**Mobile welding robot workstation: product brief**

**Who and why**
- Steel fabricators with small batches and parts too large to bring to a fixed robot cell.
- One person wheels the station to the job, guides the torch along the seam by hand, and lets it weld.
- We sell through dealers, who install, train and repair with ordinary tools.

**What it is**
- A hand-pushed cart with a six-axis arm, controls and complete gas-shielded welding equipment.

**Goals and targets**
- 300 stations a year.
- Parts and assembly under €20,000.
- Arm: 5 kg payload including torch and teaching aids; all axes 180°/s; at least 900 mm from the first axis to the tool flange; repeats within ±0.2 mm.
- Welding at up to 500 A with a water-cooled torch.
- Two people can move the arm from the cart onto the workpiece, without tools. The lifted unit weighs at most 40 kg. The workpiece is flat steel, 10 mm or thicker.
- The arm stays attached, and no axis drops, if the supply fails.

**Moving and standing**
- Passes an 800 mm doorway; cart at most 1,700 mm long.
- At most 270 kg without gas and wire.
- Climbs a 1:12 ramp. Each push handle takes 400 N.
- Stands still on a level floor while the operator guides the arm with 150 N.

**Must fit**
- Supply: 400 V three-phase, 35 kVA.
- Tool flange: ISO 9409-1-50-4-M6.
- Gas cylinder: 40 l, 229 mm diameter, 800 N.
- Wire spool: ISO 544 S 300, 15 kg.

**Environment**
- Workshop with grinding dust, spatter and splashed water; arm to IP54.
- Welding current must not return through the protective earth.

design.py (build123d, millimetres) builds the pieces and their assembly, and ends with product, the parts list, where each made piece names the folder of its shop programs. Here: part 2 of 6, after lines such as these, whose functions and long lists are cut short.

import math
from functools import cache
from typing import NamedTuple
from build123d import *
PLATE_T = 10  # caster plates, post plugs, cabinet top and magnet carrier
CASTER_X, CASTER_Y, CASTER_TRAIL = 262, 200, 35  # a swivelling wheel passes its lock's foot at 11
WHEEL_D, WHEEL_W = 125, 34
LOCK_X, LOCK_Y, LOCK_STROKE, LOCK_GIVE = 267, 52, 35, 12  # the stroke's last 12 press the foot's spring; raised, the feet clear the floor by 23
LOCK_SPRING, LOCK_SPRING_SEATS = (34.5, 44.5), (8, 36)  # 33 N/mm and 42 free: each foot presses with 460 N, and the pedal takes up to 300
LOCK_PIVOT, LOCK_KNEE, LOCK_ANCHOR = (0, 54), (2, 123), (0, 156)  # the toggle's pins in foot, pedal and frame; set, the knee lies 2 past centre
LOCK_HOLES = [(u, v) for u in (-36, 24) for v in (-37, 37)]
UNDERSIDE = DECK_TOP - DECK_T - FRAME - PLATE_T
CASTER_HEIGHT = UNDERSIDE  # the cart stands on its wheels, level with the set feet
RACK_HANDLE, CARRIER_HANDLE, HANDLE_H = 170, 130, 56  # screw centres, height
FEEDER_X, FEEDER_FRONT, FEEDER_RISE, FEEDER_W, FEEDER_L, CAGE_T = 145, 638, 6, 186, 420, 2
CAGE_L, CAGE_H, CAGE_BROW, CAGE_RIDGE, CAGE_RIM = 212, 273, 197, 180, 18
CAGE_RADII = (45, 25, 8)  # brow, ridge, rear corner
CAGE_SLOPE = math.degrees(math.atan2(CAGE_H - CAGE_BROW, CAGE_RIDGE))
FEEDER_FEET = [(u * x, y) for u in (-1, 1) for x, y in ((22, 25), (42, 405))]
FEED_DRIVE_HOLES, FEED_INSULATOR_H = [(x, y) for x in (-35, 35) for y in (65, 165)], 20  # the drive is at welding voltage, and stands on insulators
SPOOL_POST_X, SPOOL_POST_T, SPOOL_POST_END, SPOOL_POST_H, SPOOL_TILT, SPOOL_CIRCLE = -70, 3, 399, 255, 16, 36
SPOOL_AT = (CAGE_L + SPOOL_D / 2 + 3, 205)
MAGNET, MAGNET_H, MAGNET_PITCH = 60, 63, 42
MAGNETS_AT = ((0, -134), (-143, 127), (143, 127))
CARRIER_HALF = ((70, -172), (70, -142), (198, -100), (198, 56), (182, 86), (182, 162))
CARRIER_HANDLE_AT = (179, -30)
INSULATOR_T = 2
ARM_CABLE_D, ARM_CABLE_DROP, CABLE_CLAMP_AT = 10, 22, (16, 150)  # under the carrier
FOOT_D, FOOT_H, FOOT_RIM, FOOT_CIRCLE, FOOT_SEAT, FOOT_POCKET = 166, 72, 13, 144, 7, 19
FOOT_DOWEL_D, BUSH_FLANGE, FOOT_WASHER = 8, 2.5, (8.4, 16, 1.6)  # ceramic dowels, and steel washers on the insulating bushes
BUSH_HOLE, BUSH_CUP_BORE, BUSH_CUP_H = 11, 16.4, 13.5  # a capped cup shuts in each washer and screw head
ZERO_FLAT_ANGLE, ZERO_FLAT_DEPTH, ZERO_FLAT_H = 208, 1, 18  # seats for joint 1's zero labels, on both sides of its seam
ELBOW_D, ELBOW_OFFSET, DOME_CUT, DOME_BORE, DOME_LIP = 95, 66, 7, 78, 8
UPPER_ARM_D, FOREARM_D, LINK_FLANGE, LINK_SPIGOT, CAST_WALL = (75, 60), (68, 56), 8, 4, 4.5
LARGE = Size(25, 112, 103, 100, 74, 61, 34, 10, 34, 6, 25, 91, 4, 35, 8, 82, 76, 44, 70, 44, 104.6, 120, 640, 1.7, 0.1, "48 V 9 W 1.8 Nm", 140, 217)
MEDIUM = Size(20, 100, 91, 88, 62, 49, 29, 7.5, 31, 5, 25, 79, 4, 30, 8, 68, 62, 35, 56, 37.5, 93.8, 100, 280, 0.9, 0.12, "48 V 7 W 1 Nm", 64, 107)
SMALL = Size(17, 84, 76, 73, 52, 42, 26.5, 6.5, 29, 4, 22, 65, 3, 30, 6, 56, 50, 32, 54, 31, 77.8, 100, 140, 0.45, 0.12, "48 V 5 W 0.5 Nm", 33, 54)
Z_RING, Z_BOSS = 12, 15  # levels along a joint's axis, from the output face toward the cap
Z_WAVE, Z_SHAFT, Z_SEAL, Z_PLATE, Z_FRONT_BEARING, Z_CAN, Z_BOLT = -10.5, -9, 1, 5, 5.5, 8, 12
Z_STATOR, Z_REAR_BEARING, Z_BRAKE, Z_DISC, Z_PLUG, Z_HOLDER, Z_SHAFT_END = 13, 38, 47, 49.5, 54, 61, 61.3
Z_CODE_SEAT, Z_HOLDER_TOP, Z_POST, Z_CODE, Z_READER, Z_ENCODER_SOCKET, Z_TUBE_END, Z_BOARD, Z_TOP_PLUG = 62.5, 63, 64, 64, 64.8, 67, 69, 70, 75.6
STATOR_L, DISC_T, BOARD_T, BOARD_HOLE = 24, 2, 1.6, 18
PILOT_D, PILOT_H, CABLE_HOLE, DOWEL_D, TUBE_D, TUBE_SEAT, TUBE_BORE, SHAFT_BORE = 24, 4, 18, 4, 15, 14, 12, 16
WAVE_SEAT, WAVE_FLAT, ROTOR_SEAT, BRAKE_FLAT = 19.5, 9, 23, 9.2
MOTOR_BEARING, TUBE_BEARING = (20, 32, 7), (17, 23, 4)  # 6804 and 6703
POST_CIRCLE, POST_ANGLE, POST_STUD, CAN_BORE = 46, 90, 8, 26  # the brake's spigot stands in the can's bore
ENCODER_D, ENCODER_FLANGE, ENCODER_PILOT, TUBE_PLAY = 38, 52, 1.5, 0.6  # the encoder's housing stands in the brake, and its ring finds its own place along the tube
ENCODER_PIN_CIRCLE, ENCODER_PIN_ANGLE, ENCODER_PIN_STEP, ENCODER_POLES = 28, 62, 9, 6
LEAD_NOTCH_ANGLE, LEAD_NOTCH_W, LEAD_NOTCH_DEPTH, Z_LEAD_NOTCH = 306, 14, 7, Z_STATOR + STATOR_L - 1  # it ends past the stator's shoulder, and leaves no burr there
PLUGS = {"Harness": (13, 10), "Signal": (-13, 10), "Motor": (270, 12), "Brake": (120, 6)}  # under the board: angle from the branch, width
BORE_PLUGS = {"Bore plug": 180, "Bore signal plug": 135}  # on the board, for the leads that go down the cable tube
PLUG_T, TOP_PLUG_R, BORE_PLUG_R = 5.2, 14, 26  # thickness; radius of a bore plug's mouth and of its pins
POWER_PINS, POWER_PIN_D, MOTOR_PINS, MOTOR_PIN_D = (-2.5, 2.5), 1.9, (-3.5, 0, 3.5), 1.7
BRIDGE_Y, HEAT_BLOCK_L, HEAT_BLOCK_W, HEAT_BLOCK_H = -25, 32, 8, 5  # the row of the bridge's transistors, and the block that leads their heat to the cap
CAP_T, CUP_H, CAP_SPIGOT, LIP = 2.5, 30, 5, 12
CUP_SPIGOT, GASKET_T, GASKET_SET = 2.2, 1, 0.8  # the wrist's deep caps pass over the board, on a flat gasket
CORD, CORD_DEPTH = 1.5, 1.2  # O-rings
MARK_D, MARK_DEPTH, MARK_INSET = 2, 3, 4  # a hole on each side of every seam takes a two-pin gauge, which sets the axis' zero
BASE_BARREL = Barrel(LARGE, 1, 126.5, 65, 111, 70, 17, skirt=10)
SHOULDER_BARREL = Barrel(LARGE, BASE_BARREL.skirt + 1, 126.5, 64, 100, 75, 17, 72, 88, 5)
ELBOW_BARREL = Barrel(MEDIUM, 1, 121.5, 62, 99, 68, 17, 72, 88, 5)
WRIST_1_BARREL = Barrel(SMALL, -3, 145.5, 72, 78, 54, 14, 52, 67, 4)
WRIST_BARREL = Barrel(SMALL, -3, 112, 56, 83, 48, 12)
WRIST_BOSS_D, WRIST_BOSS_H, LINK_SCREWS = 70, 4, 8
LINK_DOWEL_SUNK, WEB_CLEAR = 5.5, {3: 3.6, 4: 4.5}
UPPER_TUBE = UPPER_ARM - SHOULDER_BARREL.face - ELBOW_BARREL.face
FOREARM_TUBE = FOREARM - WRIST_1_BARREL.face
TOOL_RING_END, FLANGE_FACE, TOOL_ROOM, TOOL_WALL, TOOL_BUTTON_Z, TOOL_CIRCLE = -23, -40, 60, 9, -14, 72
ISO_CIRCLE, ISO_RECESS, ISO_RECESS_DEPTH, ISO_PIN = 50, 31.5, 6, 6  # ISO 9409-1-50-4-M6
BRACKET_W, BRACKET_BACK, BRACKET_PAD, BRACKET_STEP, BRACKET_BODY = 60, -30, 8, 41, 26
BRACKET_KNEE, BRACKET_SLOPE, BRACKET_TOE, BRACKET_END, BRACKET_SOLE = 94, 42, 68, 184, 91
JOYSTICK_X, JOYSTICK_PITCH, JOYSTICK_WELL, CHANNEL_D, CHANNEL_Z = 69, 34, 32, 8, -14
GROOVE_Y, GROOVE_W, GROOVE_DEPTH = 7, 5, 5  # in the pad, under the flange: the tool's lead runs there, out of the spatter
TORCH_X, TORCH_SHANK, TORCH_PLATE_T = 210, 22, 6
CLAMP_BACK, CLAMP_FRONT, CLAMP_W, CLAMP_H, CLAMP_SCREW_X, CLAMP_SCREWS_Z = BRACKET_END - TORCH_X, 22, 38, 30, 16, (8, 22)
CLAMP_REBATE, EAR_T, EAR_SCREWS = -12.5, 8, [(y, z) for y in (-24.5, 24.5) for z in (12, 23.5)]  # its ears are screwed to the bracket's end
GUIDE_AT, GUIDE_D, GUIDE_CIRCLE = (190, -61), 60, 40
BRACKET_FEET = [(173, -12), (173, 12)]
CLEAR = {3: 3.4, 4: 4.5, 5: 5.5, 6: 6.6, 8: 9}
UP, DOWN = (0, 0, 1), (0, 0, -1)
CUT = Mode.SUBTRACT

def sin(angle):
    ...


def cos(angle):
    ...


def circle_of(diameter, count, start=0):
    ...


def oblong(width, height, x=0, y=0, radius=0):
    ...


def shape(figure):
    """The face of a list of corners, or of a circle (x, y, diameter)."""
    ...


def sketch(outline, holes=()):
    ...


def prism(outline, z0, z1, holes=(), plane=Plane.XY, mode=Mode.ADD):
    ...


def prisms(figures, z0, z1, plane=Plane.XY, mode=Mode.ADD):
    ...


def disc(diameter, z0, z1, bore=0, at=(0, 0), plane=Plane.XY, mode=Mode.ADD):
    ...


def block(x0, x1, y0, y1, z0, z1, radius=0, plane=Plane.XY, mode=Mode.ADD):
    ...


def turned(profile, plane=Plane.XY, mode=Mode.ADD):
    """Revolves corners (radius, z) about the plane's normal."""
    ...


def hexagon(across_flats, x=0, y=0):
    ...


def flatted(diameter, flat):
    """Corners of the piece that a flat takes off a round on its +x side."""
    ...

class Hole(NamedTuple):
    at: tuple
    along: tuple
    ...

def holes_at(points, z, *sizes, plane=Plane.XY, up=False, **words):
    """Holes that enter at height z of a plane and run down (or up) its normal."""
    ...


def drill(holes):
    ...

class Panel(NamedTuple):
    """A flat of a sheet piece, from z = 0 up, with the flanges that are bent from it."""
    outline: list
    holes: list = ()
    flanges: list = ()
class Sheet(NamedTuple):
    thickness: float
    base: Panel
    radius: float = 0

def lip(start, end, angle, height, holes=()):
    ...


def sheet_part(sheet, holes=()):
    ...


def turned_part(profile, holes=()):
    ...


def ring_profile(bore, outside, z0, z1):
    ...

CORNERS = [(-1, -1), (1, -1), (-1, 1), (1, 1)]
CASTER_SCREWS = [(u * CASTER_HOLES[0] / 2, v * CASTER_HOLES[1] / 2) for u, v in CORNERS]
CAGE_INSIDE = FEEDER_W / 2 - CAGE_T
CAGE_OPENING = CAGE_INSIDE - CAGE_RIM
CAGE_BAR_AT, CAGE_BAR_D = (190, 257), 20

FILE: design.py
CAGE_TOP = [(0, CAGE_BROW, CAGE_RADII[0]), (CAGE_RIDGE, CAGE_H, CAGE_RADII[1]), (CAGE_L, CAGE_H, CAGE_RADII[2])]
CAGE_SIDE = Sheet(CAGE_T, Panel([(0, 0, 8), *CAGE_TOP, (CAGE_L, 0)], [[(24, 18, 5), (24, 180, 25), (186, 244, 22), (186, 18, 5)]]))


def make_cage_side():
    return sheet_part(CAGE_SIDE)


def cage_rim_line(inset):
    """Corners of the rim's line, that far inside the side plate's outline."""
    brow = CAGE_BROW - inset * math.tan(math.radians(45 - CAGE_SLOPE / 2))
    ridge = CAGE_RIDGE + inset * math.tan(math.radians(CAGE_SLOPE / 2))
    radii = [r - inset for r in CAGE_RADII]
    return [(inset, CAGE_T), (inset, brow, radii[0]), (ridge, CAGE_H - inset, radii[1]), (CAGE_L - inset, CAGE_H - inset, radii[2]), (CAGE_L - inset, CAGE_T)]


def make_cage_rim():
    with BuildPart() as rim:
        prism(cage_rim_line(0) + cage_rim_line(CAGE_T)[::-1], -CAGE_RIM / 2, CAGE_RIM / 2)
    return rim.part


def cage_tray_sheet():
    t, x, start = CAGE_T, CAGE_INSIDE - CAGE_T, CAGE_L + 3
    right = [(CAGE_INSIDE, 0), (CAGE_INSIDE, CAGE_L), (x - t, CAGE_L), (x - t, start), (x, start), (x, FEEDER_L)]
    holes = [(u, v, CLEAR[5]) for u, v in FEEDER_FEET + FEED_DRIVE_HOLES]
    sides = [lip((-x, start), (-x, FEEDER_L), 90, 13), lip((x, FEEDER_L), (x, start), 90, 13)]
    return Sheet(t, Panel(right + [(-u, v) for u, v in right[::-1]], holes, sides), t)


CAGE_TRAY = cage_tray_sheet()
CAGE_FRONT = Sheet(CAGE_T, Panel([(-CAGE_OPENING, 0), (CAGE_OPENING, 0), (CAGE_OPENING, 54), (28, 54, 5), (28, 158, 8), (-CAGE_OPENING, 158)], [(-10, 63, 28), (-52, 63, 12), (24, 40, 7)]))
CAGE_STRAP = Sheet(CAGE_T, Panel(oblong(2 * CAGE_OPENING, 34), [(-30, 0, 5), (-8, 0, 5)]))


def make_cage_tray():
    return sheet_part(CAGE_TRAY)


def make_cage_front():
    return sheet_part(CAGE_FRONT)


def make_cage_strap():
    return sheet_part(CAGE_STRAP)


def make_cage_bar():
    return turned_part(ring_profile(CAGE_BAR_D - 4, CAGE_BAR_D, -CAGE_INSIDE, CAGE_INSIDE))


SPOOL_SCREWS = circle_of(SPOOL_CIRCLE, 3, 90)
POST_H = SPOOL_POST_H - CAGE_T
SPOOL_POST = Sheet(SPOOL_POST_T, Panel(
    [(CAGE_L, 0), (SPOOL_POST_END, 0), (SPOOL_POST_END, POST_H - 24), (SPOOL_POST_END - 3, POST_H - 24), (SPOOL_POST_END - 3, POST_H, 18), (CAGE_L, POST_H)],
    [[(248, 20, 5), (248, 125, 12), (282, 112, 12), (266, 20, 5)], (297, 65, 5), (384, 94, 5), *[(SPOOL_AT[0] + u, SPOOL_AT[1] - CAGE_T + v, CLEAR[6]) for u, v in SPOOL_SCREWS]],
    [lip((SPOOL_POST_END, POST_H - 24), (SPOOL_POST_END, 0), 90, 14), lip((CAGE_L + 4, POST_H), (SPOOL_POST_END - 24, POST_H), 90, 14)]), SPOOL_POST_T)
SPOOL_BACKING = Sheet(CAGE_T, Panel([(-30, -31, 6), (20, -31, 6), (30, 31, 6), (-30, 31, 6)], [(u, v, CLEAR[6]) for u, v in SPOOL_SCREWS]))


def make_spool_post():
    return sheet_part(SPOOL_POST)


def make_spool_backing():
    return sheet_part(SPOOL_BACKING)


# ---------------------------------------------------------------- magnetic base
MAGNET_SCREWS = [(u * MAGNET_PITCH / 2, v * MAGNET_PITCH / 2) for u, v in CORNERS]
CARRIER_HANDLE_SCREWS = [(u * CARRIER_HANDLE_AT[0], CARRIER_HANDLE_AT[1] + v * CARRIER_HANDLE / 2) for u in (-1, 1) for v in (-1, 1)]
FOOT_SCREWS, FOOT_DOWELS = circle_of(FOOT_CIRCLE, 6, 0), circle_of(FOOT_CIRCLE, 2, 90)
BASE_SOCKET_SCREWS = circle_of(40, 2, 0)
CARRIER = Sheet(PLATE_T, Panel([(x, y, 4) for x, y in CARRIER_HALF] + [(-x, y, 4) for x, y in CARRIER_HALF[::-1]], [(0, 0, 24), *[(x, y, 26) for x, y in MAGNETS_AT]]))
CARRIER_HOLES = [
    *holes_at(FOOT_SCREWS, PLATE_T, 8, PLATE_T, "tap"), *holes_at(BASE_SOCKET_SCREWS, PLATE_T, 4, PLATE_T, "tap"), *holes_at([CABLE_CLAMP_AT], PLATE_T, 5, PLATE_T, "tap"),
    *holes_at([(x + u, y + v) for x, y in MAGNETS_AT for u, v in MAGNET_SCREWS], PLATE_T, CLEAR[6], PLATE_T, sink=13.5),
    *holes_at(CARRIER_HANDLE_SCREWS, PLATE_T, CLEAR[6], PLATE_T), *holes_at(FOOT_DOWELS, PLATE_T, FOOT_DOWEL_D, PLATE_T, "ream")]
INSULATOR = Sheet(INSULATOR_T, Panel((0, 0, FOOT_D), [(0, 0, 60), *[(x, y, BUSH_HOLE) for x, y in FOOT_SCREWS], *[(x, y, CLEAR[8]) for x, y in FOOT_DOWELS]]))


def make_magnet_carrier():
    return sheet_part(CARRIER, CARRIER_HOLES)


def make_insulator():
    return sheet_part(INSULATOR)


# ================================================================ arm
def output_screws(size):
    return circle_of(size.output_circle, size.count, 180 / size.count)


def gear_screws(size):
    return circle_of(size.bolt_circle, size.count, 180 / size.count)


def plate_screws(size):
    """They hold the motor cartridge together, and their tips clock it in the web."""
    return circle_of(size.bolt_circle, 2, 90 if size.count == 8 else 60)


def cap_screws(size):
    return circle_of(size.cap_circle, 4, 45)


def link_screws(barrel):
    return circle_of(barrel.circle, LINK_SCREWS, 180 / LINK_SCREWS)


def dowel_at(size):
    return (size.ring / 2 - 6, 0)


def gear_dowel(size):
    """It clocks the gear in its housing."""
    return (-size.bolt_circle / 2, 0)


def link_dowel(barrel, hand=1):
    """It sets the twist between the axes at a link's two ends."""
    return (hand * barrel.circle / 2, 0)


def zero_mark(radius, z, angle=90, plane=Plane.XY):
    out = plane.x_dir * cos(angle) + plane.y_dir * sin(angle)
    return Hole(tuple(plane.origin + plane.z_dir * z + out * radius), tuple(-out), MARK_D, MARK_DEPTH, blind=True)


def web_bore(size):
    return size.wave + 5


def lip_bore(size):
    return size.seat - 1


PILOT = [(PILOT_D / 2 - 0.02, 0), (PILOT_D / 2 - 0.02, PILOT_H - 0.5), (PILOT_D / 2 - 0.52, PILOT_H)]


def output_holes(size, wall=0, plane=Plane.XY):
    """Tapped holes, through a wall or else blind, and the dowel's hole in a face that a gear's output is screwed to."""
    depth = wall or size.output_length - Z_BOSS + 1.5
    return [*holes_at(output_screws(size), 0, size.output_screw, depth, "tap", not wall, plane=plane), *holes_at([dowel_at(size)], 0, DOWEL_D, 5, "ream", True, plane=plane)]


FOOT_WALL, FOOT_NECK = 14, LARGE.barrel / 2 - 1
FOOT_PROFILE = [  # z = 0 is the face that joint 1 stands on
    (CABLE_HOLE / 2, PILOT_H), (CABLE_HOLE / 2, -FOOT_WALL), (47, -FOOT_WALL, 2), (47, -42), (58, -FOOT_H + 12), (58, -FOOT_H),
    (FOOT_D / 2 - 0.5, -FOOT_H), (FOOT_D / 2, 0.5 - FOOT_H), (FOOT_D / 2, FOOT_RIM - FOOT_H, 3), (FOOT_NECK, -36, 45), (FOOT_NECK, -0.5), (FOOT_NECK - 0.5, 0), *PILOT]
FOOT_HOLES = [*output_holes(LARGE, FOOT_WALL + 1), *holes_at(FOOT_SCREWS, -35, FOOT_POCKET, FOOT_H - 35 - FOOT_SEAT, "flat", True), *holes_at(FOOT_SCREWS, FOOT_SEAT - FOOT_H, BUSH_HOLE, FOOT_SEAT, "flat"),
              *holes_at(FOOT_DOWELS, -FOOT_H, FOOT_DOWEL_D, 10.5, "ream", True, up=True), zero_mark(FOOT_NECK, -MARK_INSET)]


def zero_flat(radius):
    """Corners of what the flat takes off a round; its face runs from the last to the first."""
    return swung(oblong(10, 28, radius - ZERO_FLAT_DEPTH + 5), ZERO_FLAT_ANGLE)


def make_foot():
    with BuildPart() as foot:
        turned(FOOT_PROFILE)
        prism(zero_flat(FOOT_NECK), -ZERO_FLAT_H, 0, mode=CUT)
        drill(FOOT_HOLES)
    return foot.part


def branch_plane(barrel):
    """The face of a barrel's branch: its normal points outward, its x along the barrel."""
    return Plane((barrel.face, 0, barrel.branch_z), UP, (1, 0, 0))


def barrel_room(barrel, stock=0):
    """The cored hollow of a housing, with stock on what is bored afterwards."""
    size, face = barrel.size, branch_plane(barrel)
    seat, web, lip_r, room = size.seat / 2 - stock, web_bore(size) / 2 - stock, lip_bore(size) / 2 - stock, size.room / 2
    back, low, high, ends = size.web + Z_PLATE, size.web + Z_CAN + 2, barrel.rear - LIP, 30 * bool(stock)
    seat_wall = [(room - (low - back - stock), back + stock)] if stock else [(lip_r, back), (lip_r, size.web + Z_CAN)]
    with BuildPart() as hollow:
        disc(barrel.branch_d - 2 * CAST_WALL, -barrel.face, -barrel.land, plane=face)
        if barrel.face - barrel.land - size.barrel / 2 >= 8:
            disc(size.barrel, barrel.front, low, mode=CUT)
            disc(size.barrel, high - 3, barrel.rear, mode=CUT)
        else:
            block(-99, 99, -99, 99, low, high - 3, mode=Mode.INTERSECT)
        if barrel.neck:
            disc(barrel.neck - 4, -barrel.face, ends or 1, plane=face)
            disc(size.barrel, barrel.front, low, mode=CUT)
        turned([(0, barrel.front - (ends or 1)), (seat, barrel.front - (ends or 1)), (seat, size.web - stock, 1.5 * stock), (web, size.web - stock), (web, back + stock), *seat_wall,
                (room, low), (room, high - 3), (lip_r, high + 1.5 * stock), (lip_r, barrel.rear + (ends or 1)), (0, barrel.rear + (ends or 1))])
    return hollow.part


def barrel_holes(barrel):
    """From the front, from the rear, in the branch's face, and the zero marks."""
    size, face = barrel.size, branch_plane(barrel)
    front = [*holes_at(gear_screws(size) + plate_screws(size), size.web, WEB_CLEAR[size.bolt], Z_PLATE, up=True), *holes_at([gear_dowel(size)], size.web, DOWEL_D, Z_PLATE, "ream", up=True)]
    marks = [zero_mark(size.barrel / 2, barrel.front + MARK_INSET)]
    if barrel.neck:
        branch = holes_at(link_screws(barrel), 0, barrel.screw, 10, "tap", True, plane=face) + holes_at([link_dowel(barrel)], 0, DOWEL_D, LINK_DOWEL_SUNK, "ream", True, plane=face)
    else:
        branch = output_holes(size, plane=face) + holes_at([(0, 0)], PILOT_H, CABLE_HOLE, barrel.land + PILOT_H + 2, plane=face)
        marks.append(zero_mark(barrel.branch_d / 2, (barrel.skirt or -WRIST_BOSS_H) - MARK_INSET, plane=face))
    return front, holes_at(cap_screws(size), barrel.rear, 3, 7, "tap", True), branch, marks


def skirt_bore(barrel):
    return barrel.size.seat + 1


def housing(barrel):
    size, face = barrel.size, branch_plane(barrel)
    shoulder = WRIST_BOSS_H if barrel == WRIST_BARREL else 0
    with BuildPart() as part:
        disc(size.barrel, barrel.front, barrel.rear)
        disc(barrel.branch_d, -barrel.face, barrel.skirt - shoulder, plane=face)
        if shoulder:
            disc(WRIST_BOSS_D, -shoulder, 0, plane=face)
        if barrel.skirt:
            r = skirt_bore(barrel) / 2
            turned([(0, 0), (r, 0), (r, barrel.skirt - 0.5), (r + 0.5, barrel.skirt), (0, barrel.skirt)], face, CUT)
        add(barrel_room(barrel), mode=CUT)
        turned([(0, barrel.front), (size.seat / 2 + 0.5, barrel.front), (size.seat / 2, barrel.front + 0.5), (0, barrel.front + 0.5)], mode=CUT)
        turned([(0, barrel.rear), (lip_bore(size) / 2 + 0.5, barrel.rear), (lip_bore(size) / 2, barrel.rear - 0.5), (0, barrel.rear - 0.5)], mode=CUT)
        if barrel.neck:
            turned([(0, 0), (barrel.neck / 2 + 0.5, 0), (barrel.neck / 2, -0.5), (barrel.neck / 2, -LINK_SPIGOT - 1), (0, -LINK_SPIGOT - 1)], face, CUT)
        else:
            turned([(0, 0), *PILOT, (0, PILOT_H)], face)
        if barrel == BASE_BARREL:
            prism(zero_flat(size.barrel / 2), barrel.front, barrel.front + ZERO_FLAT_H, mode=CUT)
        drill([hole for holes in barrel_holes(barrel) for hole in holes])
    return part.part


def make_base_housing():
    return housing(BASE_BARREL)


def make_shoulder_housing():
    return housing(SHOULDER_BARREL)


def make_elbow_housing():
    return housing(ELBOW_BARREL)


def make_wrist_1_housing():
    return housing(WRIST_1_BARREL)


def make_wrist_housing():
    return housing(WRIST_BARREL)


def link_end(barrel, z, way, tube_d):
    """Spigot, flange and root of a link's tube, from the end inward."""
    r, rim = barrel.neck / 2 - 0.03, barrel.branch_d / 2
    return [(r - 0.5, z - way * LINK_SPIGOT), (r, z - way * (LINK_SPIGOT - 0.5)), (r, z), (rim, z), (rim, z + way * LINK_FLANGE),
            (tube_d / 2 + 1, z + way * LINK_FLANGE), (tube_d / 2 + 1, z + way * (LINK_FLANGE + 4)), (tube_d / 2, z + way * (LINK_FLANGE + 7))]


def flange_holes(barrel, z, hand=1, **words):
    return holes_at(link_screws(barrel), z, CLEAR[barrel.screw], LINK_FLANGE, **words) + holes_at([link_dowel(barrel, hand)], z, DOWEL_D, 5, "ream", True, **words)


UPPER_BORE = (SHOULDER_BARREL.neck / 2 - 4, UPPER_ARM_D[1] / 2 - CAST_WALL)
UPPER_ARM_OUTSIDE = link_end(SHOULDER_BARREL, 0, 1, UPPER_ARM_D[0]) + link_end(ELBOW_BARREL, UPPER_TUBE, -1, UPPER_ARM_D[1])[::-1]
UPPER_ARM_HOLES = (flange_holes(SHOULDER_BARREL, 0, up=True), flange_holes(ELBOW_BARREL, UPPER_TUBE))


def make_upper_arm():
    return turned_part([(UPPER_BORE[0], -LINK_SPIGOT), *UPPER_ARM_OUTSIDE, (UPPER_BORE[1], UPPER_TUBE + LINK_SPIGOT)], UPPER_ARM_HOLES[0] + UPPER_ARM_HOLES[1])


# The forearm's z is the elbow's axis, with z = 0 on the gear; its tube runs along x
ELBOW_CENTRE = Vector(0, 0, -ELBOW_OFFSET)
FOREARM_AXIS = Plane(ELBOW_CENTRE, UP, (1, 0, 0))
DOME_PLANE = Plane(ELBOW_CENTRE, (0, 1, 0), (-1, 0, -1)).offset(DOME_CUT)
ELBOW_WALL, SEAL_BAND_D, SEAL_BAND_H = 14, 82, 8  # the seat of a V-ring V-80A, fitted 9 wide
DOME_GROOVE = DOME_BORE + 4  # behind the lip that the dome snaps over
FOREARM_TAPER = [(0, 0), (38, 0), (38, 22), (FOREARM_D[0] / 2, 42, 60)]
FOREARM_BORE = (FOREARM_D[0] / 2 - CAST_WALL, WRIST_1_BARREL.neck / 2 - 4)
FOREARM_HOLES = (output_holes(MEDIUM, ELBOW_WALL + 2) + holes_at([(0, 0)], PILOT_H, CABLE_HOLE, ELBOW_WALL + PILOT_H + 2),
                 flange_holes(WRIST_1_BARREL, FOREARM_TUBE, -1, plane=FOREARM_AXIS), [zero_mark(ELBOW_D / 2, 2 - SEAL_BAND_H - MARK_INSET, 270)])


def capsule(radius, top):
    """The elbow's ball, and its barrel up to top."""
    return [(0, -ELBOW_OFFSET - radius), (radius, -ELBOW_OFFSET - radius, radius), (radius, top), (0, top)]


def forearm_room(stock=0):
    with BuildPart() as hollow:
        turned(capsule(ELBOW_D / 2 - CAST_WALL, -ELBOW_WALL))
        disc(2 * ELBOW_D, -DOME_LIP - 2, ELBOW_D, plane=DOME_PLANE, mode=CUT)
        if not stock:
            disc(DOME_GROOVE, -DOME_LIP - 4, -DOME_LIP, plane=DOME_PLANE)
        disc(DOME_BORE - 2 * stock, -DOME_LIP - 6, 30 if stock else 1, plane=DOME_PLANE)
        end = FOREARM_TUBE + (30 if stock else LINK_SPIGOT + 1)
        turned([(0, 0), (FOREARM_BORE[0], 0), (FOREARM_BORE[0], 42), (FOREARM_BORE[1], FOREARM_TUBE - LINK_FLANGE), (FOREARM_BORE[1], end), (0, end)], FOREARM_AXIS)
    return hollow.part


def make_forearm():
    with BuildPart() as part:
        turned(capsule(ELBOW_D / 2, -SEAL_BAND_H))
        turned([(0, -SEAL_BAND_H), (SEAL_BAND_D / 2, -SEAL_BAND_H), (SEAL_BAND_D / 2, 0), *PILOT, (0, PILOT_H)])
        turned([*FOREARM_TAPER, *link_end(WRIST_1_BARREL, FOREARM_TUBE, -1, FOREARM_D[1])[::-1], (0, FOREARM_TUBE + LINK_SPIGOT)], FOREARM_AXIS)
        disc(2 * ELBOW_D, 0, ELBOW_D, plane=DOME_PLANE, mode=CUT)
        add(forearm_room(), mode=CUT)
        drill([hole for holes in FOREARM_HOLES for hole in holes])
    return part.part


DOME_WALL, TONGUE_R, TONGUE_W, BARB, CATCH = 2.5, DOME_BORE / 2 - 0.15, 20, 0.75, 0.15 - DOME_LIP  # the barb bears on the lip at 45 degrees, and lets go when prised
DOME_RIM, GATE_W, GATE_H = math.sqrt((ELBOW_D / 2) ** 2 - DOME_CUT ** 2), 3.2, 0.9
SNAP_ARM = [(TONGUE_R - 2, 22), (TONGUE_R - 1.5, CATCH - 3.6), (TONGUE_R - 0.5, CATCH - 3.6), (TONGUE_R + BARB, CATCH - BARB - 0.4), (TONGUE_R + BARB, CATCH - BARB), (TONGUE_R, CATCH),
            (TONGUE_R, 0), (TONGUE_R + BARB + 0.1, 0), (TONGUE_R + BARB + 0.4, 18)]
TONGUE = [(TONGUE_R - 2, 22), (TONGUE_R - 1.6, -3), (TONGUE_R - 0.4, -3), (TONGUE_R, -2), (TONGUE_R, 0), (TONGUE_R + 0.3, 19)]


def dome_body(radius):
    """The part of the elbow's ball above z = 0, the face that it is cut at."""
    with BuildPart() as body:
        turned(capsule(radius, 0), Plane(DOME_PLANE.location.inverse()))
        disc(2 * ELBOW_D, 0, ELBOW_D, mode=Mode.INTERSECT)
    return body.part


def make_elbow_dome():
    with BuildPart() as dome:
        add(dome_body(ELBOW_D / 2))
        add(dome_body(ELBOW_D / 2 - DOME_WALL), mode=CUT)
        for section, plane in ((SNAP_ARM, Plane.YZ), (TONGUE, Plane.XZ)):  # two snap arms and two locating tongues
            with BuildPart(mode=Mode.PRIVATE) as pair:
                turned(section)
                prism([(-TONGUE_W / 2, -15), (TONGUE_W / 2, -15), (TONGUE_W / 2 + 0.7, 25), (-TONGUE_W / 2 - 0.7, 25)], -ELBOW_D, ELBOW_D, plane=plane, mode=Mode.INTERSECT)
            add(pair.part)
        block(TONGUE_R - 1, ELBOW_D / 2, 15, 21, 0, 1, mode=CUT)  # notch for a blade, underneath
        block(-GATE_W / 2, GATE_W / 2, DOME_RIM - 1, DOME_RIM, 0, GATE_H)  # land where the gate is cut off
    return dome.part


def cap_profile(size):
    """z = 0 lies on the barrel; the spigot carries an O-ring."""
    r, spigot = size.barrel / 2, lip_bore(size) / 2 - 0.05
    groove = spigot + 0.05 - CORD_DEPTH
    return [(0, CAP_T), (0, 0), (spigot - 3, 0), (spigot - 3, -CAP_SPIGOT), (spigot - 0.4, -CAP_SPIGOT), (spigot, 0.4 - CAP_SPIGOT),
            (spigot, -3.6), (groove, -3.6), (groove, -1.6), (spigot, -1.6), (spigot, 0), (r, 0), (r, CAP_T - 0.3), (r - 0.3, CAP_T)]


def cup_profile(size):
    """z = 0 lies on the gasket."""
    r, spigot = size.barrel / 2, lip_bore(size) / 2 - 0.05
    return [(0, CUP_H), (0, CUP_H - CAP_T), (spigot - 1.5, CUP_H - CAP_T), (spigot - 1.5, -CUP_SPIGOT), (spigot - 0.4, -CUP_SPIGOT), (spigot, 0.4 - CUP_SPIGOT),
            (spigot, 0), (r, 0), (r, CUP_H - 0.3), (r - 0.3, CUP_H)]


def cap_holes(size, height):
    return holes_at(cap_screws(size), height, 3.2, height, sink=6.8 if size == LARGE else 0)


def make_flat_cap(size):
    return turned_part(cap_profile(size), cap_holes(size, CAP_T))


def make_wrist_cap():
    return turned_part(cup_profile(SMALL), cap_holes(SMALL, CUP_H))


CAP_GASKET = Sheet(GASKET_T, Panel((0, 0, SMALL.barrel), [(0, 0, lip_bore(SMALL)), *[(x, y, 3.2) for x, y in cap_screws(SMALL)]]))


def make_cap_gasket():
    return sheet_part(CAP_GASKET)


# ---------------------------------------------------------------- a joint's drive
# The gear and the cable tube have z = 0 on the output face; the motor's pieces have it on the web
BOARD_POSTS = circle_of(POST_CIRCLE, 3, POST_ANGLE)
SPRING_FLOOR = Z_REAR_BEARING + MOTOR_BEARING[2] + 0.6


def brake_screws(size):
    return circle_of(size.brake - 8, 3, 0)


def swung(points, angle):
    return [(x * cos(angle) - y * sin(angle), x * sin(angle) + y * cos(angle), *rest) for x, y, *rest in points]


def bearing_plate_profile(size):
    pilot, rim, spigot, seat = web_bore(size) / 2 - 0.02, size.seat / 2 - 1, size.stator / 2 - 0.01, MOTOR_BEARING[1] / 2 - 0.004  # ISO 286 fit M6
    top = Z_FRONT_BEARING + MOTOR_BEARING[2]
    return [(14.3, Z_SEAL), (pilot - 0.5, Z_SEAL), (pilot, Z_SEAL + 0.5), (pilot, Z_PLATE), (rim, Z_PLATE), (rim, Z_CAN), (spigot, Z_CAN), (spigot, Z_CAN + 2.5), (spigot - 0.5, Z_CAN + 3),
            (seat + 3, Z_CAN + 3), (seat + 3, top), (seat + 0.3, top), (seat, top - 0.3), (seat, Z_FRONT_BEARING), (14, Z_FRONT_BEARING), (14, Z_SEAL + 0.3)]


def bearing_plate_holes(size):
    return holes_at(gear_screws(size), Z_CAN, CLEAR[size.bolt], Z_CAN - Z_PLATE) + holes_at(plate_screws(size), Z_CAN, 3, Z_CAN - Z_PLATE, "tap")


def make_bearing_plate(size):
    return turned_part(bearing_plate_profile(size), bearing_plate_holes(size))


def motor_can_profile(size):
    bore, rim, wall, seat = size.stator / 2 + 0.02, size.seat / 2 - 1, size.can / 2, MOTOR_BEARING[1] / 2 + 0.015
    shoulder = Z_STATOR + STATOR_L
    return [(bore + 0.4, Z_CAN), (rim, Z_CAN), (rim, Z_BOLT), (wall, Z_BOLT), (wall, Z_BRAKE - 0.5), (wall - 0.5, Z_BRAKE), (CAN_BORE / 2, Z_BRAKE), (CAN_BORE / 2, SPRING_FLOOR), (seat, SPRING_FLOOR),
            (seat, Z_REAR_BEARING + 0.3), (seat + 0.3, Z_REAR_BEARING), (bore - 2, Z_REAR_BEARING), (bore - 2, shoulder), (bore, shoulder), (bore, Z_CAN + 0.4)]


def motor_can_holes(size):
    return [*holes_at(gear_screws(size), Z_CAN, CLEAR[size.bolt], Z_BOLT - Z_CAN, up=True), *holes_at(plate_screws(size), Z_CAN, CLEAR[3], Z_BOLT - Z_CAN, up=True),
            *holes_at(brake_screws(size), Z_BRAKE, 3, Z_BRAKE - Z_STATOR - STATOR_L, "tap")]


def lead_notch(size):
    """Through the can's rear corner, behind the end winding: the motor's plug and leads pass it as the stator goes in."""
    floor, mouth, half = size.stator / 2 - LEAD_NOTCH_DEPTH, size.can / 2 + 6, LEAD_NOTCH_W / 2
    return swung([(mouth, half), (floor, half, 4.5), (floor, -half, 4.5), (mouth, -half)], LEAD_NOTCH_ANGLE)


def make_motor_can(size):
    with BuildPart() as can:
        turned(motor_can_profile(size))
        prism(lead_notch(size), Z_LEAD_NOTCH, Z_BRAKE, mode=CUT)
        drill(motor_can_holes(size))
    return can.part


JOURNAL = MOTOR_BEARING[0] / 2 + 0.003  # ISO 286 fit k5

SHAFT_PROFILE = [
    (SHAFT_BORE / 2, Z_SHAFT), (WAVE_SEAT / 2 - 0.4, Z_SHAFT), (WAVE_SEAT / 2, Z_SHAFT + 0.4), (WAVE_SEAT / 2, 0), (JOURNAL, 0.8),
    (JOURNAL, Z_FRONT_BEARING + MOTOR_BEARING[2]), (ROTOR_SEAT / 2, Z_FRONT_BEARING + MOTOR_BEARING[2]), (ROTOR_SEAT / 2, Z_REAR_BEARING - 0.4), (ROTOR_SEAT / 2 - 0.4, Z_REAR_BEARING),
    (JOURNAL, Z_REAR_BEARING), (JOURNAL, Z_SHAFT_END - 0.4), (JOURNAL - 0.4, Z_SHAFT_END), (SHAFT_BORE / 2, Z_SHAFT_END)]
SHAFT_FLATS = ((WAVE_FLAT, Z_SHAFT, 0), (BRAKE_FLAT, Z_BRAKE, Z_SHAFT_END))


def make_rotor_shaft():
    with BuildPart() as shaft:
        turned(SHAFT_PROFILE)
        for flat, z0, z1 in SHAFT_FLATS:
            prism(flatted(WAVE_SEAT, flat), z0, z1, mode=CUT)
    return shaft.part


TUBE_START = PILOT_H + 0.5


def cable_tube_profile(size):
    """One end is pressed into the flexspline, up to its shoulder; the other slides into the output's code ring, short of its shoulder."""
    bore, seat, slide, r = TUBE_BORE / 2, TUBE_SEAT / 2 + 0.02, TUBE_SEAT / 2 - 0.02, TUBE_D / 2  # the pressed seat is ISO 286 fit s6
    shoulder, end = size.web + Z_CODE_SEAT - TUBE_PLAY, size.web + Z_TUBE_END
    return [(bore, TUBE_START), (seat - 0.3, TUBE_START), (seat, TUBE_START + 0.5), (seat, Z_BOSS), (r, Z_BOSS), (r, shoulder), (slide, shoulder), (slide, end - 0.5), (slide - 0.3, end), (bore, end)]


def make_cable_tube(size):
    return turned_part(cable_tube_profile(size))


def board_d(size):
    return lip_bore(size) - 2


def make_drive_board(size):
    plugs = ((size.harness, PLUGS["Harness"][0], POWER_PINS, POWER_PIN_D), (BORE_PLUG_R, BORE_PLUGS["Bore plug"], POWER_PINS, POWER_PIN_D), (size.harness, PLUGS["Motor"][0], MOTOR_PINS, MOTOR_PIN_D))
    pins = [pin for r, angle, row, d in plugs for pin in swung([(r, v, d) for v in row], angle)]
    with BuildPart() as board:
        prism((0, 0, board_d(size)), 0, BOARD_T, [(0, 0, BOARD_HOLE), *[(x, y, 3.2) for x, y in BOARD_POSTS], *pins])
    return board.part


def plug_holder_sheet(size):
    """While it is still outside the barrel, each lead is laid into its notch from the rim, and its plug is pushed down into it."""
    near, far, rim, notches = size.harness - PLUG_T / 2 - 0.1, size.harness + PLUG_T / 2 + 0.1, lip_bore(size) / 2 - 0.4, []
    for angle, width in PLUGS.values():
        half = [(near, width / 2 + 0.1), (far, width / 2 + 0.1), (far, width / 2 - 1), (rim + 1, width / 2 - 1)]
        notches.append(swung(half + [(x, -y) for x, y in half[::-1]], angle))
    return Sheet(Z_HOLDER_TOP - Z_HOLDER, Panel((0, 0, 2 * rim), [(0, 0, ENCODER_D + 0.4), *[(x, y, 3.2) for x, y in BOARD_POSTS], *notches]))


def make_plug_holder(size):
    return sheet_part(plug_holder_sheet(size))


def make_output_ring(size):
    r = size.ring / 2
    holes = holes_at(output_screws(size), Z_RING, CLEAR[size.output_screw], Z_RING) + holes_at([dowel_at(size)], 0, DOWEL_D + 0.05, 6, "flat", True, up=True)
    return turned_part([(PILOT_D / 2, 0), (r, 0), (r, 4), (r + 2.5, 6.5), (r, 9), (r, Z_RING), (PILOT_D / 2, Z_RING)], holes)


def make_outer_ring(size):
    r, seat = size.ring / 2 + 0.05, size.seat / 2 - 0.01
    return turned_part([(r, 1.5), (seat, 1.5), (seat, Z_RING + 0.5), (r, Z_RING + 0.5), (r, 9), (r + 2.5, 6.5), (r, 4)])


def gear_case_holes(size):
    return holes_at(gear_screws(size), size.web - size.spline, size.bolt, size.bolt_length - Z_BOLT - size.spline + 2, "tap")


def make_gear_case(size):
    """The gear's maker screws and pins bearing and circular spline to it."""
    return turned_part(ring_profile(size.bolt_circle - 2 * size.bolt - 2, size.seat - 0.02, Z_RING + 0.5, size.web - size.spline), gear_case_holes(size))


def make_flexspline(size):
    r, hub, teeth, end = size.wave / 2 + 0.05, PILOT_D / 2 - 0.02, size.web - size.spline, size.web - 0.5
    profile = [(TUBE_SEAT / 2, TUBE_START), (hub, TUBE_START), (hub, Z_RING), (r + 0.5, Z_RING), (r + 0.5, teeth), (r + 1.2, teeth), (r + 1.2, end), (r, end), (r, Z_BOSS), (TUBE_SEAT / 2, Z_BOSS)]
    return turned_part(profile, holes_at(output_screws(size), Z_BOSS, CLEAR[size.output_screw], Z_BOSS - Z_RING))


def gear_seal(size):
    return size.wave + 11


def make_circular_spline(size):
    r, seat, groove, top = size.wave / 2 + 1.3, size.seat / 2 - 0.01, gear_seal(size) / 2 - 0.2, size.web
    profile = [(r, top - size.spline), (seat, top - size.spline), (seat, top - 0.5), (seat - 0.5, top), (groove + 2, top), (groove + 2, top - CORD_DEPTH), (groove, top - CORD_DEPTH), (groove, top), (r, top)]
    return turned_part(profile, holes_at(gear_screws(size), top, CLEAR[size.bolt], size.spline) + holes_at([gear_dowel(size)], top, DOWEL_D + 0.05, 5, "flat", True))


def d_bore(diameter, flat, z0, z1):
    extrude(Plane.XY.offset(z0) * sketch((0, 0, diameter + 0.04), [flatted(diameter + 1, flat + 0.02)]), amount=z1 - z0, dir=UP, mode=CUT)


def make_wave_generator(size):
    """The shaft's end bears on its front wall, whose flat outer face the tube's V-ring runs on."""
    with BuildPart() as wave:
        disc(size.wave, Z_WAVE, -0.5, SHAFT_BORE)
        disc(size.wave - 4, -1.5, 0, size.wave - 12, mode=CUT)
        d_bore(WAVE_SEAT, WAVE_FLAT, Z_SHAFT, 0)
    return wave.part


def make_stator(size):
    r, gap, top = size.stator / 2, size.rotor / 2 + 0.5, Z_STATOR + STATOR_L
    return turned_part([(gap + 1, Z_STATOR), (r - 1, Z_STATOR), (r, Z_STATOR + 1), (r, top), (gap + 1, top), (gap + 1, top - 3), (gap, top - 3), (gap, Z_STATOR + 3), (gap + 1, Z_STATOR + 3)])


def make_rotor(size):
    return turned_part(ring_profile(ROTOR_SEAT + 0.04, size.rotor, Z_STATOR + 2, Z_STATOR + STATOR_L - 2))


def brake_holes(size):
    return holes_at(brake_screws(size), Z_HOLDER, CLEAR[3], Z_HOLDER - Z_BRAKE, sink=6.8) + holes_at(BOARD_POSTS, Z_HOLDER, 3, 6, "tap")


def brake_disc_d(size):
    return size.brake - 14


def make_brake(size):
    """Drawn released, with an air gap on each side of the disc. A spigot centres it on the can, and its recess centres the encoder."""
    r, slot, low, high = size.brake / 2, brake_disc_d(size) / 2 + 0.3, Z_DISC - 0.1, Z_DISC + DISC_T + 0.1
    bore, recess, floor = CAN_BORE / 2, ENCODER_D / 2, Z_HOLDER - ENCODER_PILOT - 0.5
    spigot = [(bore, Z_BRAKE + 0.6), (bore - 1.5, Z_BRAKE + 0.6), (bore - 1.5, Z_BRAKE - 1.2), (bore - 0.32, Z_BRAKE - 1.2), (bore - 0.02, Z_BRAKE - 0.9), (bore - 0.02, Z_BRAKE)]
    return turned_part([*spigot, (r, Z_BRAKE), (r, Z_HOLDER), (recess, Z_HOLDER), (recess, floor), (bore, floor), (bore, high), (slot, high), (slot, low), (bore, low)], brake_holes(size))


def make_brake_disc(size):
    """The shaft's flat turns it, and it floats along the flat, so that the armature clamps both its faces."""
    with BuildPart() as brake:
        disc(brake_disc_d(size), Z_DISC, Z_DISC + DISC_T)
        disc(25, Z_BRAKE + 1, Z_BRAKE + 9)
        d_bore(MOTOR_BEARING[0], BRAKE_FLAT, Z_BRAKE, Z_HOLDER)
    return brake.part


def make_motor_code_ring():
    """Pushed onto the shaft up to its lip."""
    hub, r, foot, top = MOTOR_BEARING[0] / 2 - 0.005, ENCODER_D / 2 - 1.5, Z_SHAFT_END - 4.5, Z_CODE_SEAT - 0.5
    return turned_part([(hub, foot), (12, foot), (12, Z_SHAFT_END), (r, Z_SHAFT_END), (r, Z_CODE), (15, Z_CODE), (15, top), (SHAFT_BORE / 2, top), (SHAFT_BORE / 2, Z_SHAFT_END), (hub, Z_SHAFT_END)])


Z_TUBE_BEARING = Z_TUBE_END - TUBE_BEARING[2]


def make_output_code_ring():
    """Its hub runs in the encoder head's bearing, which holds it at its reading gap, and the tube's end on the head's axis."""
    bore, hub = TUBE_SEAT / 2, TUBE_BEARING[0] / 2
    return turned_part([(bore, Z_CODE_SEAT), (14.5, Z_CODE_SEAT), (14.5, Z_CODE), (hub + 0.8, Z_CODE), (hub + 0.8, Z_TUBE_BEARING), (hub, Z_TUBE_BEARING), (hub, Z_TUBE_END), (bore, Z_TUBE_END)])


def encoder_socket(play=0, mode=Mode.ADD):
    """An arc over the row of its pins."""
    margin = ENCODER_PIN_STEP / 2 + 4 * play
    section = oblong(2.6 + 2 * play, Z_BOARD - Z_ENCODER_SOCKET + play, ENCODER_PIN_CIRCLE / 2, (Z_BOARD + Z_ENCODER_SOCKET - play) / 2)
    revolve(Rot(0, 0, ENCODER_PIN_ANGLE - margin) * (Plane.XZ * shape(section)), Axis.Z, (ENCODER_POLES - 1) * ENCODER_PIN_STEP + 2 * margin, mode=mode)


def make_encoder_head():
    """Its skirt stands in the brake's recess, and the board's posts clamp its flange; the board passes over it, and only plugs into it."""
    r, seat, flange, foot, top = ENCODER_D / 2 - 0.02, TUBE_BEARING[1] / 2 - 0.005, ENCODER_FLANGE / 2, Z_HOLDER - ENCODER_PILOT, Z_BOARD - 0.4
    with BuildPart() as head:
        turned([(r - 1, foot), (r - 0.3, foot), (r, foot + 0.3), (r, Z_HOLDER_TOP), (flange, Z_HOLDER_TOP), (flange, Z_POST), (r, Z_POST), (r, top),
                (seat - 1, top), (seat - 1, Z_TUBE_END), (seat, Z_TUBE_END), (seat, Z_READER + 0.3), (seat + 0.3, Z_READER), (r - 1, Z_READER)])
        encoder_socket(0.1, CUT)
        drill(holes_at(BOARD_POSTS, Z_POST, CLEAR[3], Z_POST - Z_HOLDER_TOP, "flat"))
    return head.part


def make_encoder_socket():
    with BuildPart() as socket:
        encoder_socket()
    return socket.part


def make_heat_block():
    """Along z from 0."""
    with BuildPart() as bar:
        prism(oblong(HEAT_BLOCK_W, HEAT_BLOCK_H), 0, HEAT_BLOCK_L)
    return bar.part


def make_heat_pad(thickness):
    """As thick as it is before the cap squeezes it."""
    with BuildPart() as pad:
        prism(oblong(HEAT_BLOCK_L, HEAT_BLOCK_W), 0, thickness)
    return pad.part


def make_shaft_seal():
    """Its open side and its lip face the gear, so that the grease's pressure shuts the lip."""
    r = MOTOR_BEARING[0] / 2
    return turned_part([(14.1, 4), (14.1, 0), (12.8, 0), (12.8, 3), (11.5, 3), (r + 0.8, 1), (r - 0.1, 1), (r - 0.1, 1.6), (11, 4)])


def make_tube_seal():
    """A V-ring V-14A, stretched onto the cable tube: its lip runs on the wave generator, and keeps the grease out of the bore."""
    r, foot = TUBE_D / 2 - 0.15, Z_WAVE - 4.5
    return turned_part([(r, foot), (r + 3.15, foot), (r + 3.15, foot + 2.4), (r + 1.1, foot + 2.8), (r + 3.15, Z_WAVE), (r + 2.5, Z_WAVE + 0.2), (r, foot + 3.2)])


def make_seal_band():
    bore, r, root, lip_z = SEAL_BAND_D / 2 - 0.5, SEAL_BAND_D / 2 + 6, 5.5 - SEAL_BAND_H, ELBOW_BARREL.front  # it is stretched onto its seat
    return turned_part([(bore, -SEAL_BAND_H), (r, -SEAL_BAND_H), (r, root - 0.5), (bore + 3, root), (r, lip_z - 0.5), (r - 0.8, lip_z + 0.3), (bore, root + 1.3)])


def keyed(width, thickness):
    """A plug's section, with one corner cut off."""
    x, y = thickness / 2, width / 2
    return [(-x, -y), (x, -y), (x, y - 1), (x - 1, y), (-x, y)]


def make_lead_plug(name):
    """Stands in the holder: a rib on each end lies on it, and a barb snaps under it."""
    width, half = PLUGS[name][1], PLUGS[name][1] / 2
    with BuildPart() as plug:
        prism(oblong(PLUG_T, width), Z_PLUG, Z_HOLDER_TOP + 1)
        block(-1.5, 1.5, -half - 0.7, half + 0.7, Z_HOLDER_TOP, Z_HOLDER_TOP + 1)
        prisms([[(v * half, Z_HOLDER), (v * (half + 0.45), Z_HOLDER), (v * half, Z_HOLDER - 3)] for v in (-1, 1)], -1.5, 1.5, Plane.YZ)
        prism(keyed(width - 1.4, PLUG_T - 1.4), Z_HOLDER_TOP + 1, Z_BOARD - 1.5)
    return plug.part


def make_board_socket(name):
    """Hangs under the board, and meets its plug as the board goes down on its posts."""
    width = PLUGS[name][1]
    with BuildPart() as socket:
        prism(oblong(PLUG_T, width), Z_HOLDER_TOP + 1.3, Z_BOARD)
        prism(keyed(width - 1.3, PLUG_T - 1.3), Z_HOLDER_TOP, Z_BOARD - 1, mode=CUT)
    return socket.part


def make_bore_plug():
    """An angled socket with its plug, which passes the cable tube, as one piece; the lead leaves at x = 0"""
    with BuildPart() as plug:
        block(8, 16, -5.5, 5.5, 0, 7.2)
        block(0, 8, -5, 5, 4 - PLUG_T / 2, 4 + PLUG_T / 2)
    return plug.part


# ---------------------------------------------------------------- tool
TOOL_SCREWS, ISO_SCREWS = circle_of(TOOL_CIRCLE, 4, 45), circle_of(ISO_CIRCLE, 4, 45)
TOOL_DOWEL = circle_of(TOOL_CIRCLE, 1, 22.5)  # clocks the flange on the ring
TOOL_PORTS = (0, 90, 180, 270)  # three buttons and the M8 socket
TOOL_MARK = 247.5  # beside the socket; it meets the housing's mark with wrist 3 at 22.5, where the tool may stay on
TOOL_PORT_D, TOOL_R = 8, SMALL.barrel / 2
TOOL_RING_PROFILE = [
    (CABLE_HOLE / 2, PILOT_H), (CABLE_HOLE / 2, -TOOL_WALL), (TOOL_ROOM / 2, -TOOL_WALL), (TOOL_ROOM / 2, TOOL_RING_END + 0.4), (TOOL_ROOM / 2 + 0.4, TOOL_RING_END), (TOOL_R, TOOL_RING_END),
    (TOOL_R, -WRIST_BOSS_H - 0.3), (TOOL_R - 0.3, -WRIST_BOSS_H), (WRIST_BOSS_D / 2, -WRIST_BOSS_H), (WRIST_BOSS_D / 2, 0), *PILOT]
TOOL_RING_HOLES = [
    *output_holes(SMALL, TOOL_WALL + 1), *holes_at(TOOL_SCREWS, TOOL_RING_END, 5, 10.5, "tap", True, up=True), *holes_at(TOOL_DOWEL, TOOL_RING_END, DOWEL_D, 5, "ream", True, up=True)]
TOOL_SIDE_HOLES = [*[Hole((TOOL_R * cos(a), TOOL_R * sin(a), TOOL_BUTTON_Z), (-cos(a), -sin(a), 0), TOOL_PORT_D, 13, "tap", fine=1) for a in TOOL_PORTS], zero_mark(TOOL_R, -WRIST_BOSS_H - MARK_INSET, TOOL_MARK)]
FLANGE_H = TOOL_RING_END - FLANGE_FACE
FLANGE_SPIGOT_R = TOOL_ROOM / 2 - 0.03  # its play takes up what the dowel's two holes stray
TOOL_FLANGE_PROFILE = [  # z = 0 is the tool face
    (6, FLANGE_H + 2), (6, ISO_RECESS_DEPTH), (ISO_RECESS / 2, ISO_RECESS_DEPTH), (ISO_RECESS / 2, 0.4), (ISO_RECESS / 2 + 0.4, 0), (TOOL_R - 1, 0), (TOOL_R, 1), (TOOL_R, FLANGE_H),
    (FLANGE_SPIGOT_R, FLANGE_H), (FLANGE_SPIGOT_R, FLANGE_H + 1.6), (FLANGE_SPIGOT_R - 0.4, FLANGE_H + 2)]
TOOL_FLANGE_HOLES = [
    *holes_at(TOOL_SCREWS, 0, 9, 6, "flat", True, up=True), *holes_at(TOOL_SCREWS, 6, CLEAR[5], FLANGE_H - 6, up=True),
    *holes_at(ISO_SCREWS, 0, 6, 13.6, "tap", True, up=True), *holes_at([(ISO_CIRCLE / 2, 0)], 0, ISO_PIN, 6, "ream", True, up=True), *holes_at(TOOL_DOWEL, 0, DOWEL_D, FLANGE_H, "ream", up=True)]


def make_tool_ring():
    return turned_part(TOOL_RING_PROFILE, TOOL_RING_HOLES + TOOL_SIDE_HOLES)


def make_tool_flange():
    return turned_part(TOOL_FLANGE_PROFILE, TOOL_FLANGE_HOLES)


BRACKET_RUN = 1 / math.tan(math.radians(BRACKET_SLOPE))
BRACKET_PROFILE = [
    (BRACKET_BACK, 0), (BRACKET_KNEE, 0), (BRACKET_KNEE + BRACKET_TOE * BRACKET_RUN, -BRACKET_TOE, 11), (BRACKET_END, -BRACKET_TOE), (BRACKET_END, -BRACKET_SOLE),
    (BRACKET_KNEE - 4 + (BRACKET_SOLE - BRACKET_BODY) * BRACKET_RUN, -BRACKET_SOLE), (BRACKET_KNEE - 4, -BRACKET_BODY, 11), (BRACKET_STEP, -BRACKET_BODY), (BRACKET_STEP, -BRACKET_PAD), (BRACKET_BACK, -BRACKET_PAD)]
BRACKET_PLAN = [(BRACKET_BACK, -BRACKET_W / 2, 10), (BRACKET_END, -BRACKET_W / 2), (BRACKET_END, BRACKET_W / 2), (BRACKET_BACK, BRACKET_W / 2, 10)]
JOYSTICK_SCREWS = [(u * JOYSTICK_PITCH / 2, v * JOYSTICK_PITCH / 2) for u, v in CORNERS]
CHANNEL_END = BRACKET_KNEE - CHANNEL_Z * BRACKET_RUN
BRACKET_HOLES = [
    *holes_at(ISO_SCREWS, -BRACKET_PAD, CLEAR[6], BRACKET_PAD, up=True, sink=13.5), *holes_at([(ISO_CIRCLE / 2, 0)], 0, ISO_PIN, BRACKET_PAD, "ream"), *holes_at([(0, 0)], 0, ISO_RECESS - 9.5, GROOVE_DEPTH, "flat", True),
    *holes_at([(JOYSTICK_X, 0)], 0, JOYSTICK_WELL, 20, "flat", True), *holes_at([(JOYSTICK_X + u, v) for u, v in JOYSTICK_SCREWS], 0, 3, 7, "tap", True),
    Hole((BRACKET_STEP, 0, CHANNEL_Z), (1, 0, 0), CHANNEL_D, CHANNEL_END - BRACKET_STEP + 6),  # cable way to the keypad
    *[Hole((BRACKET_END, y, z - BRACKET_SOLE - TORCH_PLATE_T), (-1, 0, 0), 5, 13.5, "tap", True) for y, z in EAR_SCREWS],
    *holes_at(BRACKET_FEET, -BRACKET_SOLE, 6, 13, "tap", True, up=True)]


def make_torch_bracket():
    with BuildPart() as bracket:
        prism(BRACKET_PROFILE, -BRACKET_W / 2, BRACKET_W / 2, plane=Plane.XZ)
        prism(BRACKET_PLAN, -BRACKET_SOLE, 0, mode=Mode.INTERSECT)
        block(-GROOVE_W / 2, JOYSTICK_X + GROOVE_W / 2, GROOVE_Y - GROOVE_W / 2, GROOVE_Y + GROOVE_W / 2, -GROOVE_DEPTH, 0, GROOVE_W / 2, mode=CUT)
        drill(BRACKET_HOLES)
    return bracket.part


GUIDE_SCREWS = circle_of(GUIDE_CIRCLE, 3, 90)
TORCH_PLATE = Sheet(TORCH_PLATE_T, Panel(
    [(GUIDE_AT[0] - GUIDE_D / 2, BRACKET_W / 2, 3), *oblong(GUIDE_D, GUIDE_D, *GUIDE_AT, GUIDE_D / 2)[:2], (GUIDE_AT[0] + GUIDE_D / 2, -45, 10),
     (TORCH_X + CLAMP_REBATE - 0.2, -BRACKET_W / 2, 5), (TORCH_X + CLAMP_REBATE - 0.2, BRACKET_W / 2, 3)]))
TORCH_PLATE_HOLES = [
    *holes_at(BRACKET_FEET, 0, CLEAR[6], TORCH_PLATE_T, up=True),
    *holes_at([(GUIDE_AT[0] + u, GUIDE_AT[1] + v) for u, v in GUIDE_SCREWS], 0, CLEAR[4], TORCH_PLATE_T, up=True, sink=9)]


def make_torch_plate():
    return sheet_part(TORCH_PLATE, TORCH_PLATE_HOLES)


CLAMP_SLIT = 2
EAR_FACE = CLAMP_BACK + EAR_T
CLAMP_HALF = [(CLAMP_FRONT, CLAMP_W / 2, 3), (EAR_FACE, CLAMP_W / 2), (EAR_FACE, BRACKET_W / 2), (CLAMP_BACK, BRACKET_W / 2)]
CLAMP_OUTLINE = CLAMP_HALF + [(x, -y, *rest) for x, y, *rest in CLAMP_HALF[::-1]]
CLAMP_HOLES = [
    *[Hole((EAR_FACE, y, z), (-1, 0, 0), CLEAR[5], EAR_T) for y, z in EAR_SCREWS],
    *[Hole((CLAMP_SCREW_X, -CLAMP_W / 2, z), (0, 1, 0), 7.5, 4, "flat", True) for z in CLAMP_SCREWS_Z],
    *[Hole((CLAMP_SCREW_X, 4 - CLAMP_W / 2, z), (0, 1, 0), CLEAR[4], (CLAMP_W - CLAMP_SLIT) / 2 - 4) for z in CLAMP_SCREWS_Z],
    *[Hole((CLAMP_SCREW_X, CLAMP_SLIT / 2, z), (0, 1, 0), 4, (CLAMP_W - CLAMP_SLIT) / 2, "tap") for z in CLAMP_SCREWS_Z]]


def make_torch_clamp():
    with BuildPart() as clamp:
        prism(CLAMP_OUTLINE, 0, CLAMP_H, [(0, 0, TORCH_SHANK + 0.04)])
        block(0, CLAMP_FRONT, -CLAMP_SLIT / 2, CLAMP_SLIT / 2, 0, CLAMP_H, mode=CUT)
        block(CLAMP_BACK, CLAMP_REBATE, -BRACKET_W / 2, BRACKET_W / 2, 0, TORCH_PLATE_T, mode=CUT)
        drill(CLAMP_HOLES)
    return clamp.part


# ================================================================ bought units
FRONT_VIEW = Plane.XZ  # x right, y up, normal toward the front
SIDE_VIEW = Plane.YZ  # x to the rear, y up, normal to the right
REAR_VIEW = Plane((0, 0, 0), (-1, 0, 0), (0, 1, 0))
AXLE_Z = WHEEL_D / 2 - CASTER_HEIGHT


def make_caster_head():
    with BuildPart() as head:
        prism(oblong(82, 100, radius=8), -4, 0, [(x, y, CLEAR[8]) for x, y in CASTER_SCREWS])
        turned([(0, -4), (35, -4), (35, -12), (8, -12), (8, -20), (13, -20), (13, -23), (0, -23)])
    return head.part


def make_caster_fork():
    leg = [(-30, -24), (34, -24), (CASTER_TRAIL + 12, AXLE_Z - 12, 9), (CASTER_TRAIL - 14, AXLE_Z - 12, 9)]
    with BuildPart() as fork:
        turned([(8.05, -12.05), (36, -12.05), (38, -18), (38, -26), (13.5, -26), (13.5, -19.95), (8.05, -19.95)])
        for side in (-1, 1):
            prism(leg, side * 19.5 - 1.5, side * 19.5 + 1.5, plane=FRONT_VIEW)
            prism(hexagon(16, CASTER_TRAIL, AXLE_Z), side * 22 - 1, side * 22 + 1, plane=FRONT_VIEW)
        prism([(-30, -24), (-26.5, -24), (-9.5, -55), (-13, -55)], -19.5, 19.5, plane=FRONT_VIEW)  # web between the legs
        disc(12, -21, 21, at=(CASTER_TRAIL, AXLE_Z), plane=FRONT_VIEW)
    return fork.part


def make_caster_wheel():
    r, half = WHEEL_D / 2, WHEEL_W / 2
    side = [(6.05, 17.8), (14, 17.8), (16, half - 4), (r - 18, half - 4), (r - 15, half), (r, half, 5)]
    return turned_part(side + [(u, -v, *rest) for u, v, *rest in side[::-1]])


LOCK_BARREL, LOCK_COLLAR = 95, 108  # heights of the guide's mouth and of the stem's collar
LOCK_PIN, LOCK_LINK_R, LOCK_CHEEK, LOCK_LINK_Y, LOCK_SIDE = 8, 6.5, 23, 26.8, 30.1  # pins; the middles of the pedal's cheeks, the links and the side plates


def lock_swing():
    """How far the pedal rises as the foot does."""
    lever, link, span = math.dist(LOCK_PIVOT, LOCK_KNEE), math.dist(LOCK_KNEE, LOCK_ANCHOR), LOCK_ANCHOR[1] - LOCK_PIVOT[1] - LOCK_STROKE
    return math.degrees(math.acos((lever ** 2 + span ** 2 - link ** 2) / (2 * lever * span)) + math.asin(LOCK_KNEE[0] / lever))


def make_floor_lock():
    stop, top = LOCK_KNEE[0] + LOCK_LINK_R, LOCK_COLLAR + 5 + LOCK_STROKE
    with BuildPart() as lock:
        prism(oblong(84, 92, -6, 0, 5), UNDERSIDE - 4, UNDERSIDE, [(x, y, CLEAR[6]) for x, y in LOCK_HOLES])
        turned([(14.05, LOCK_BARREL), (19, LOCK_BARREL), (19, UNDERSIDE - 4), (0, UNDERSIDE - 4), (0, top), (16.5, top), (16.5, LOCK_COLLAR), (14.05, LOCK_COLLAR)])
        plate = [(-47, UNDERSIDE - 4), (-47, 134, 5), (-38, 130, 3), (-36, 114, 6), (-20, 112, 6), (-14, 120, 4), (-6, 112, 5), (stop + 4, 114, 4), (stop + 4, UNDERSIDE - 4)]
        for side in (-1, 1):
            prism(plate, side * LOCK_SIDE - 1.5, side * LOCK_SIDE + 1.5, plane=FRONT_VIEW)
            block(stop, stop + 4, side * (LOCK_LINK_Y - 1.3), side * LOCK_SIDE, LOCK_KNEE[1] - 4, LOCK_KNEE[1] + 1)  # stops the knee past centre
        disc(LOCK_PIN + 0.1, -LOCK_SIDE - 2, LOCK_SIDE + 2, at=LOCK_ANCHOR, plane=FRONT_VIEW, mode=CUT)
    return lock.part


LOCK_DISH_R, LOCK_DISH_TOP, LOCK_CUP_R, LOCK_STEM_R = 38, 44, LOCK_SPRING[1] / 2 + 0.4, 14
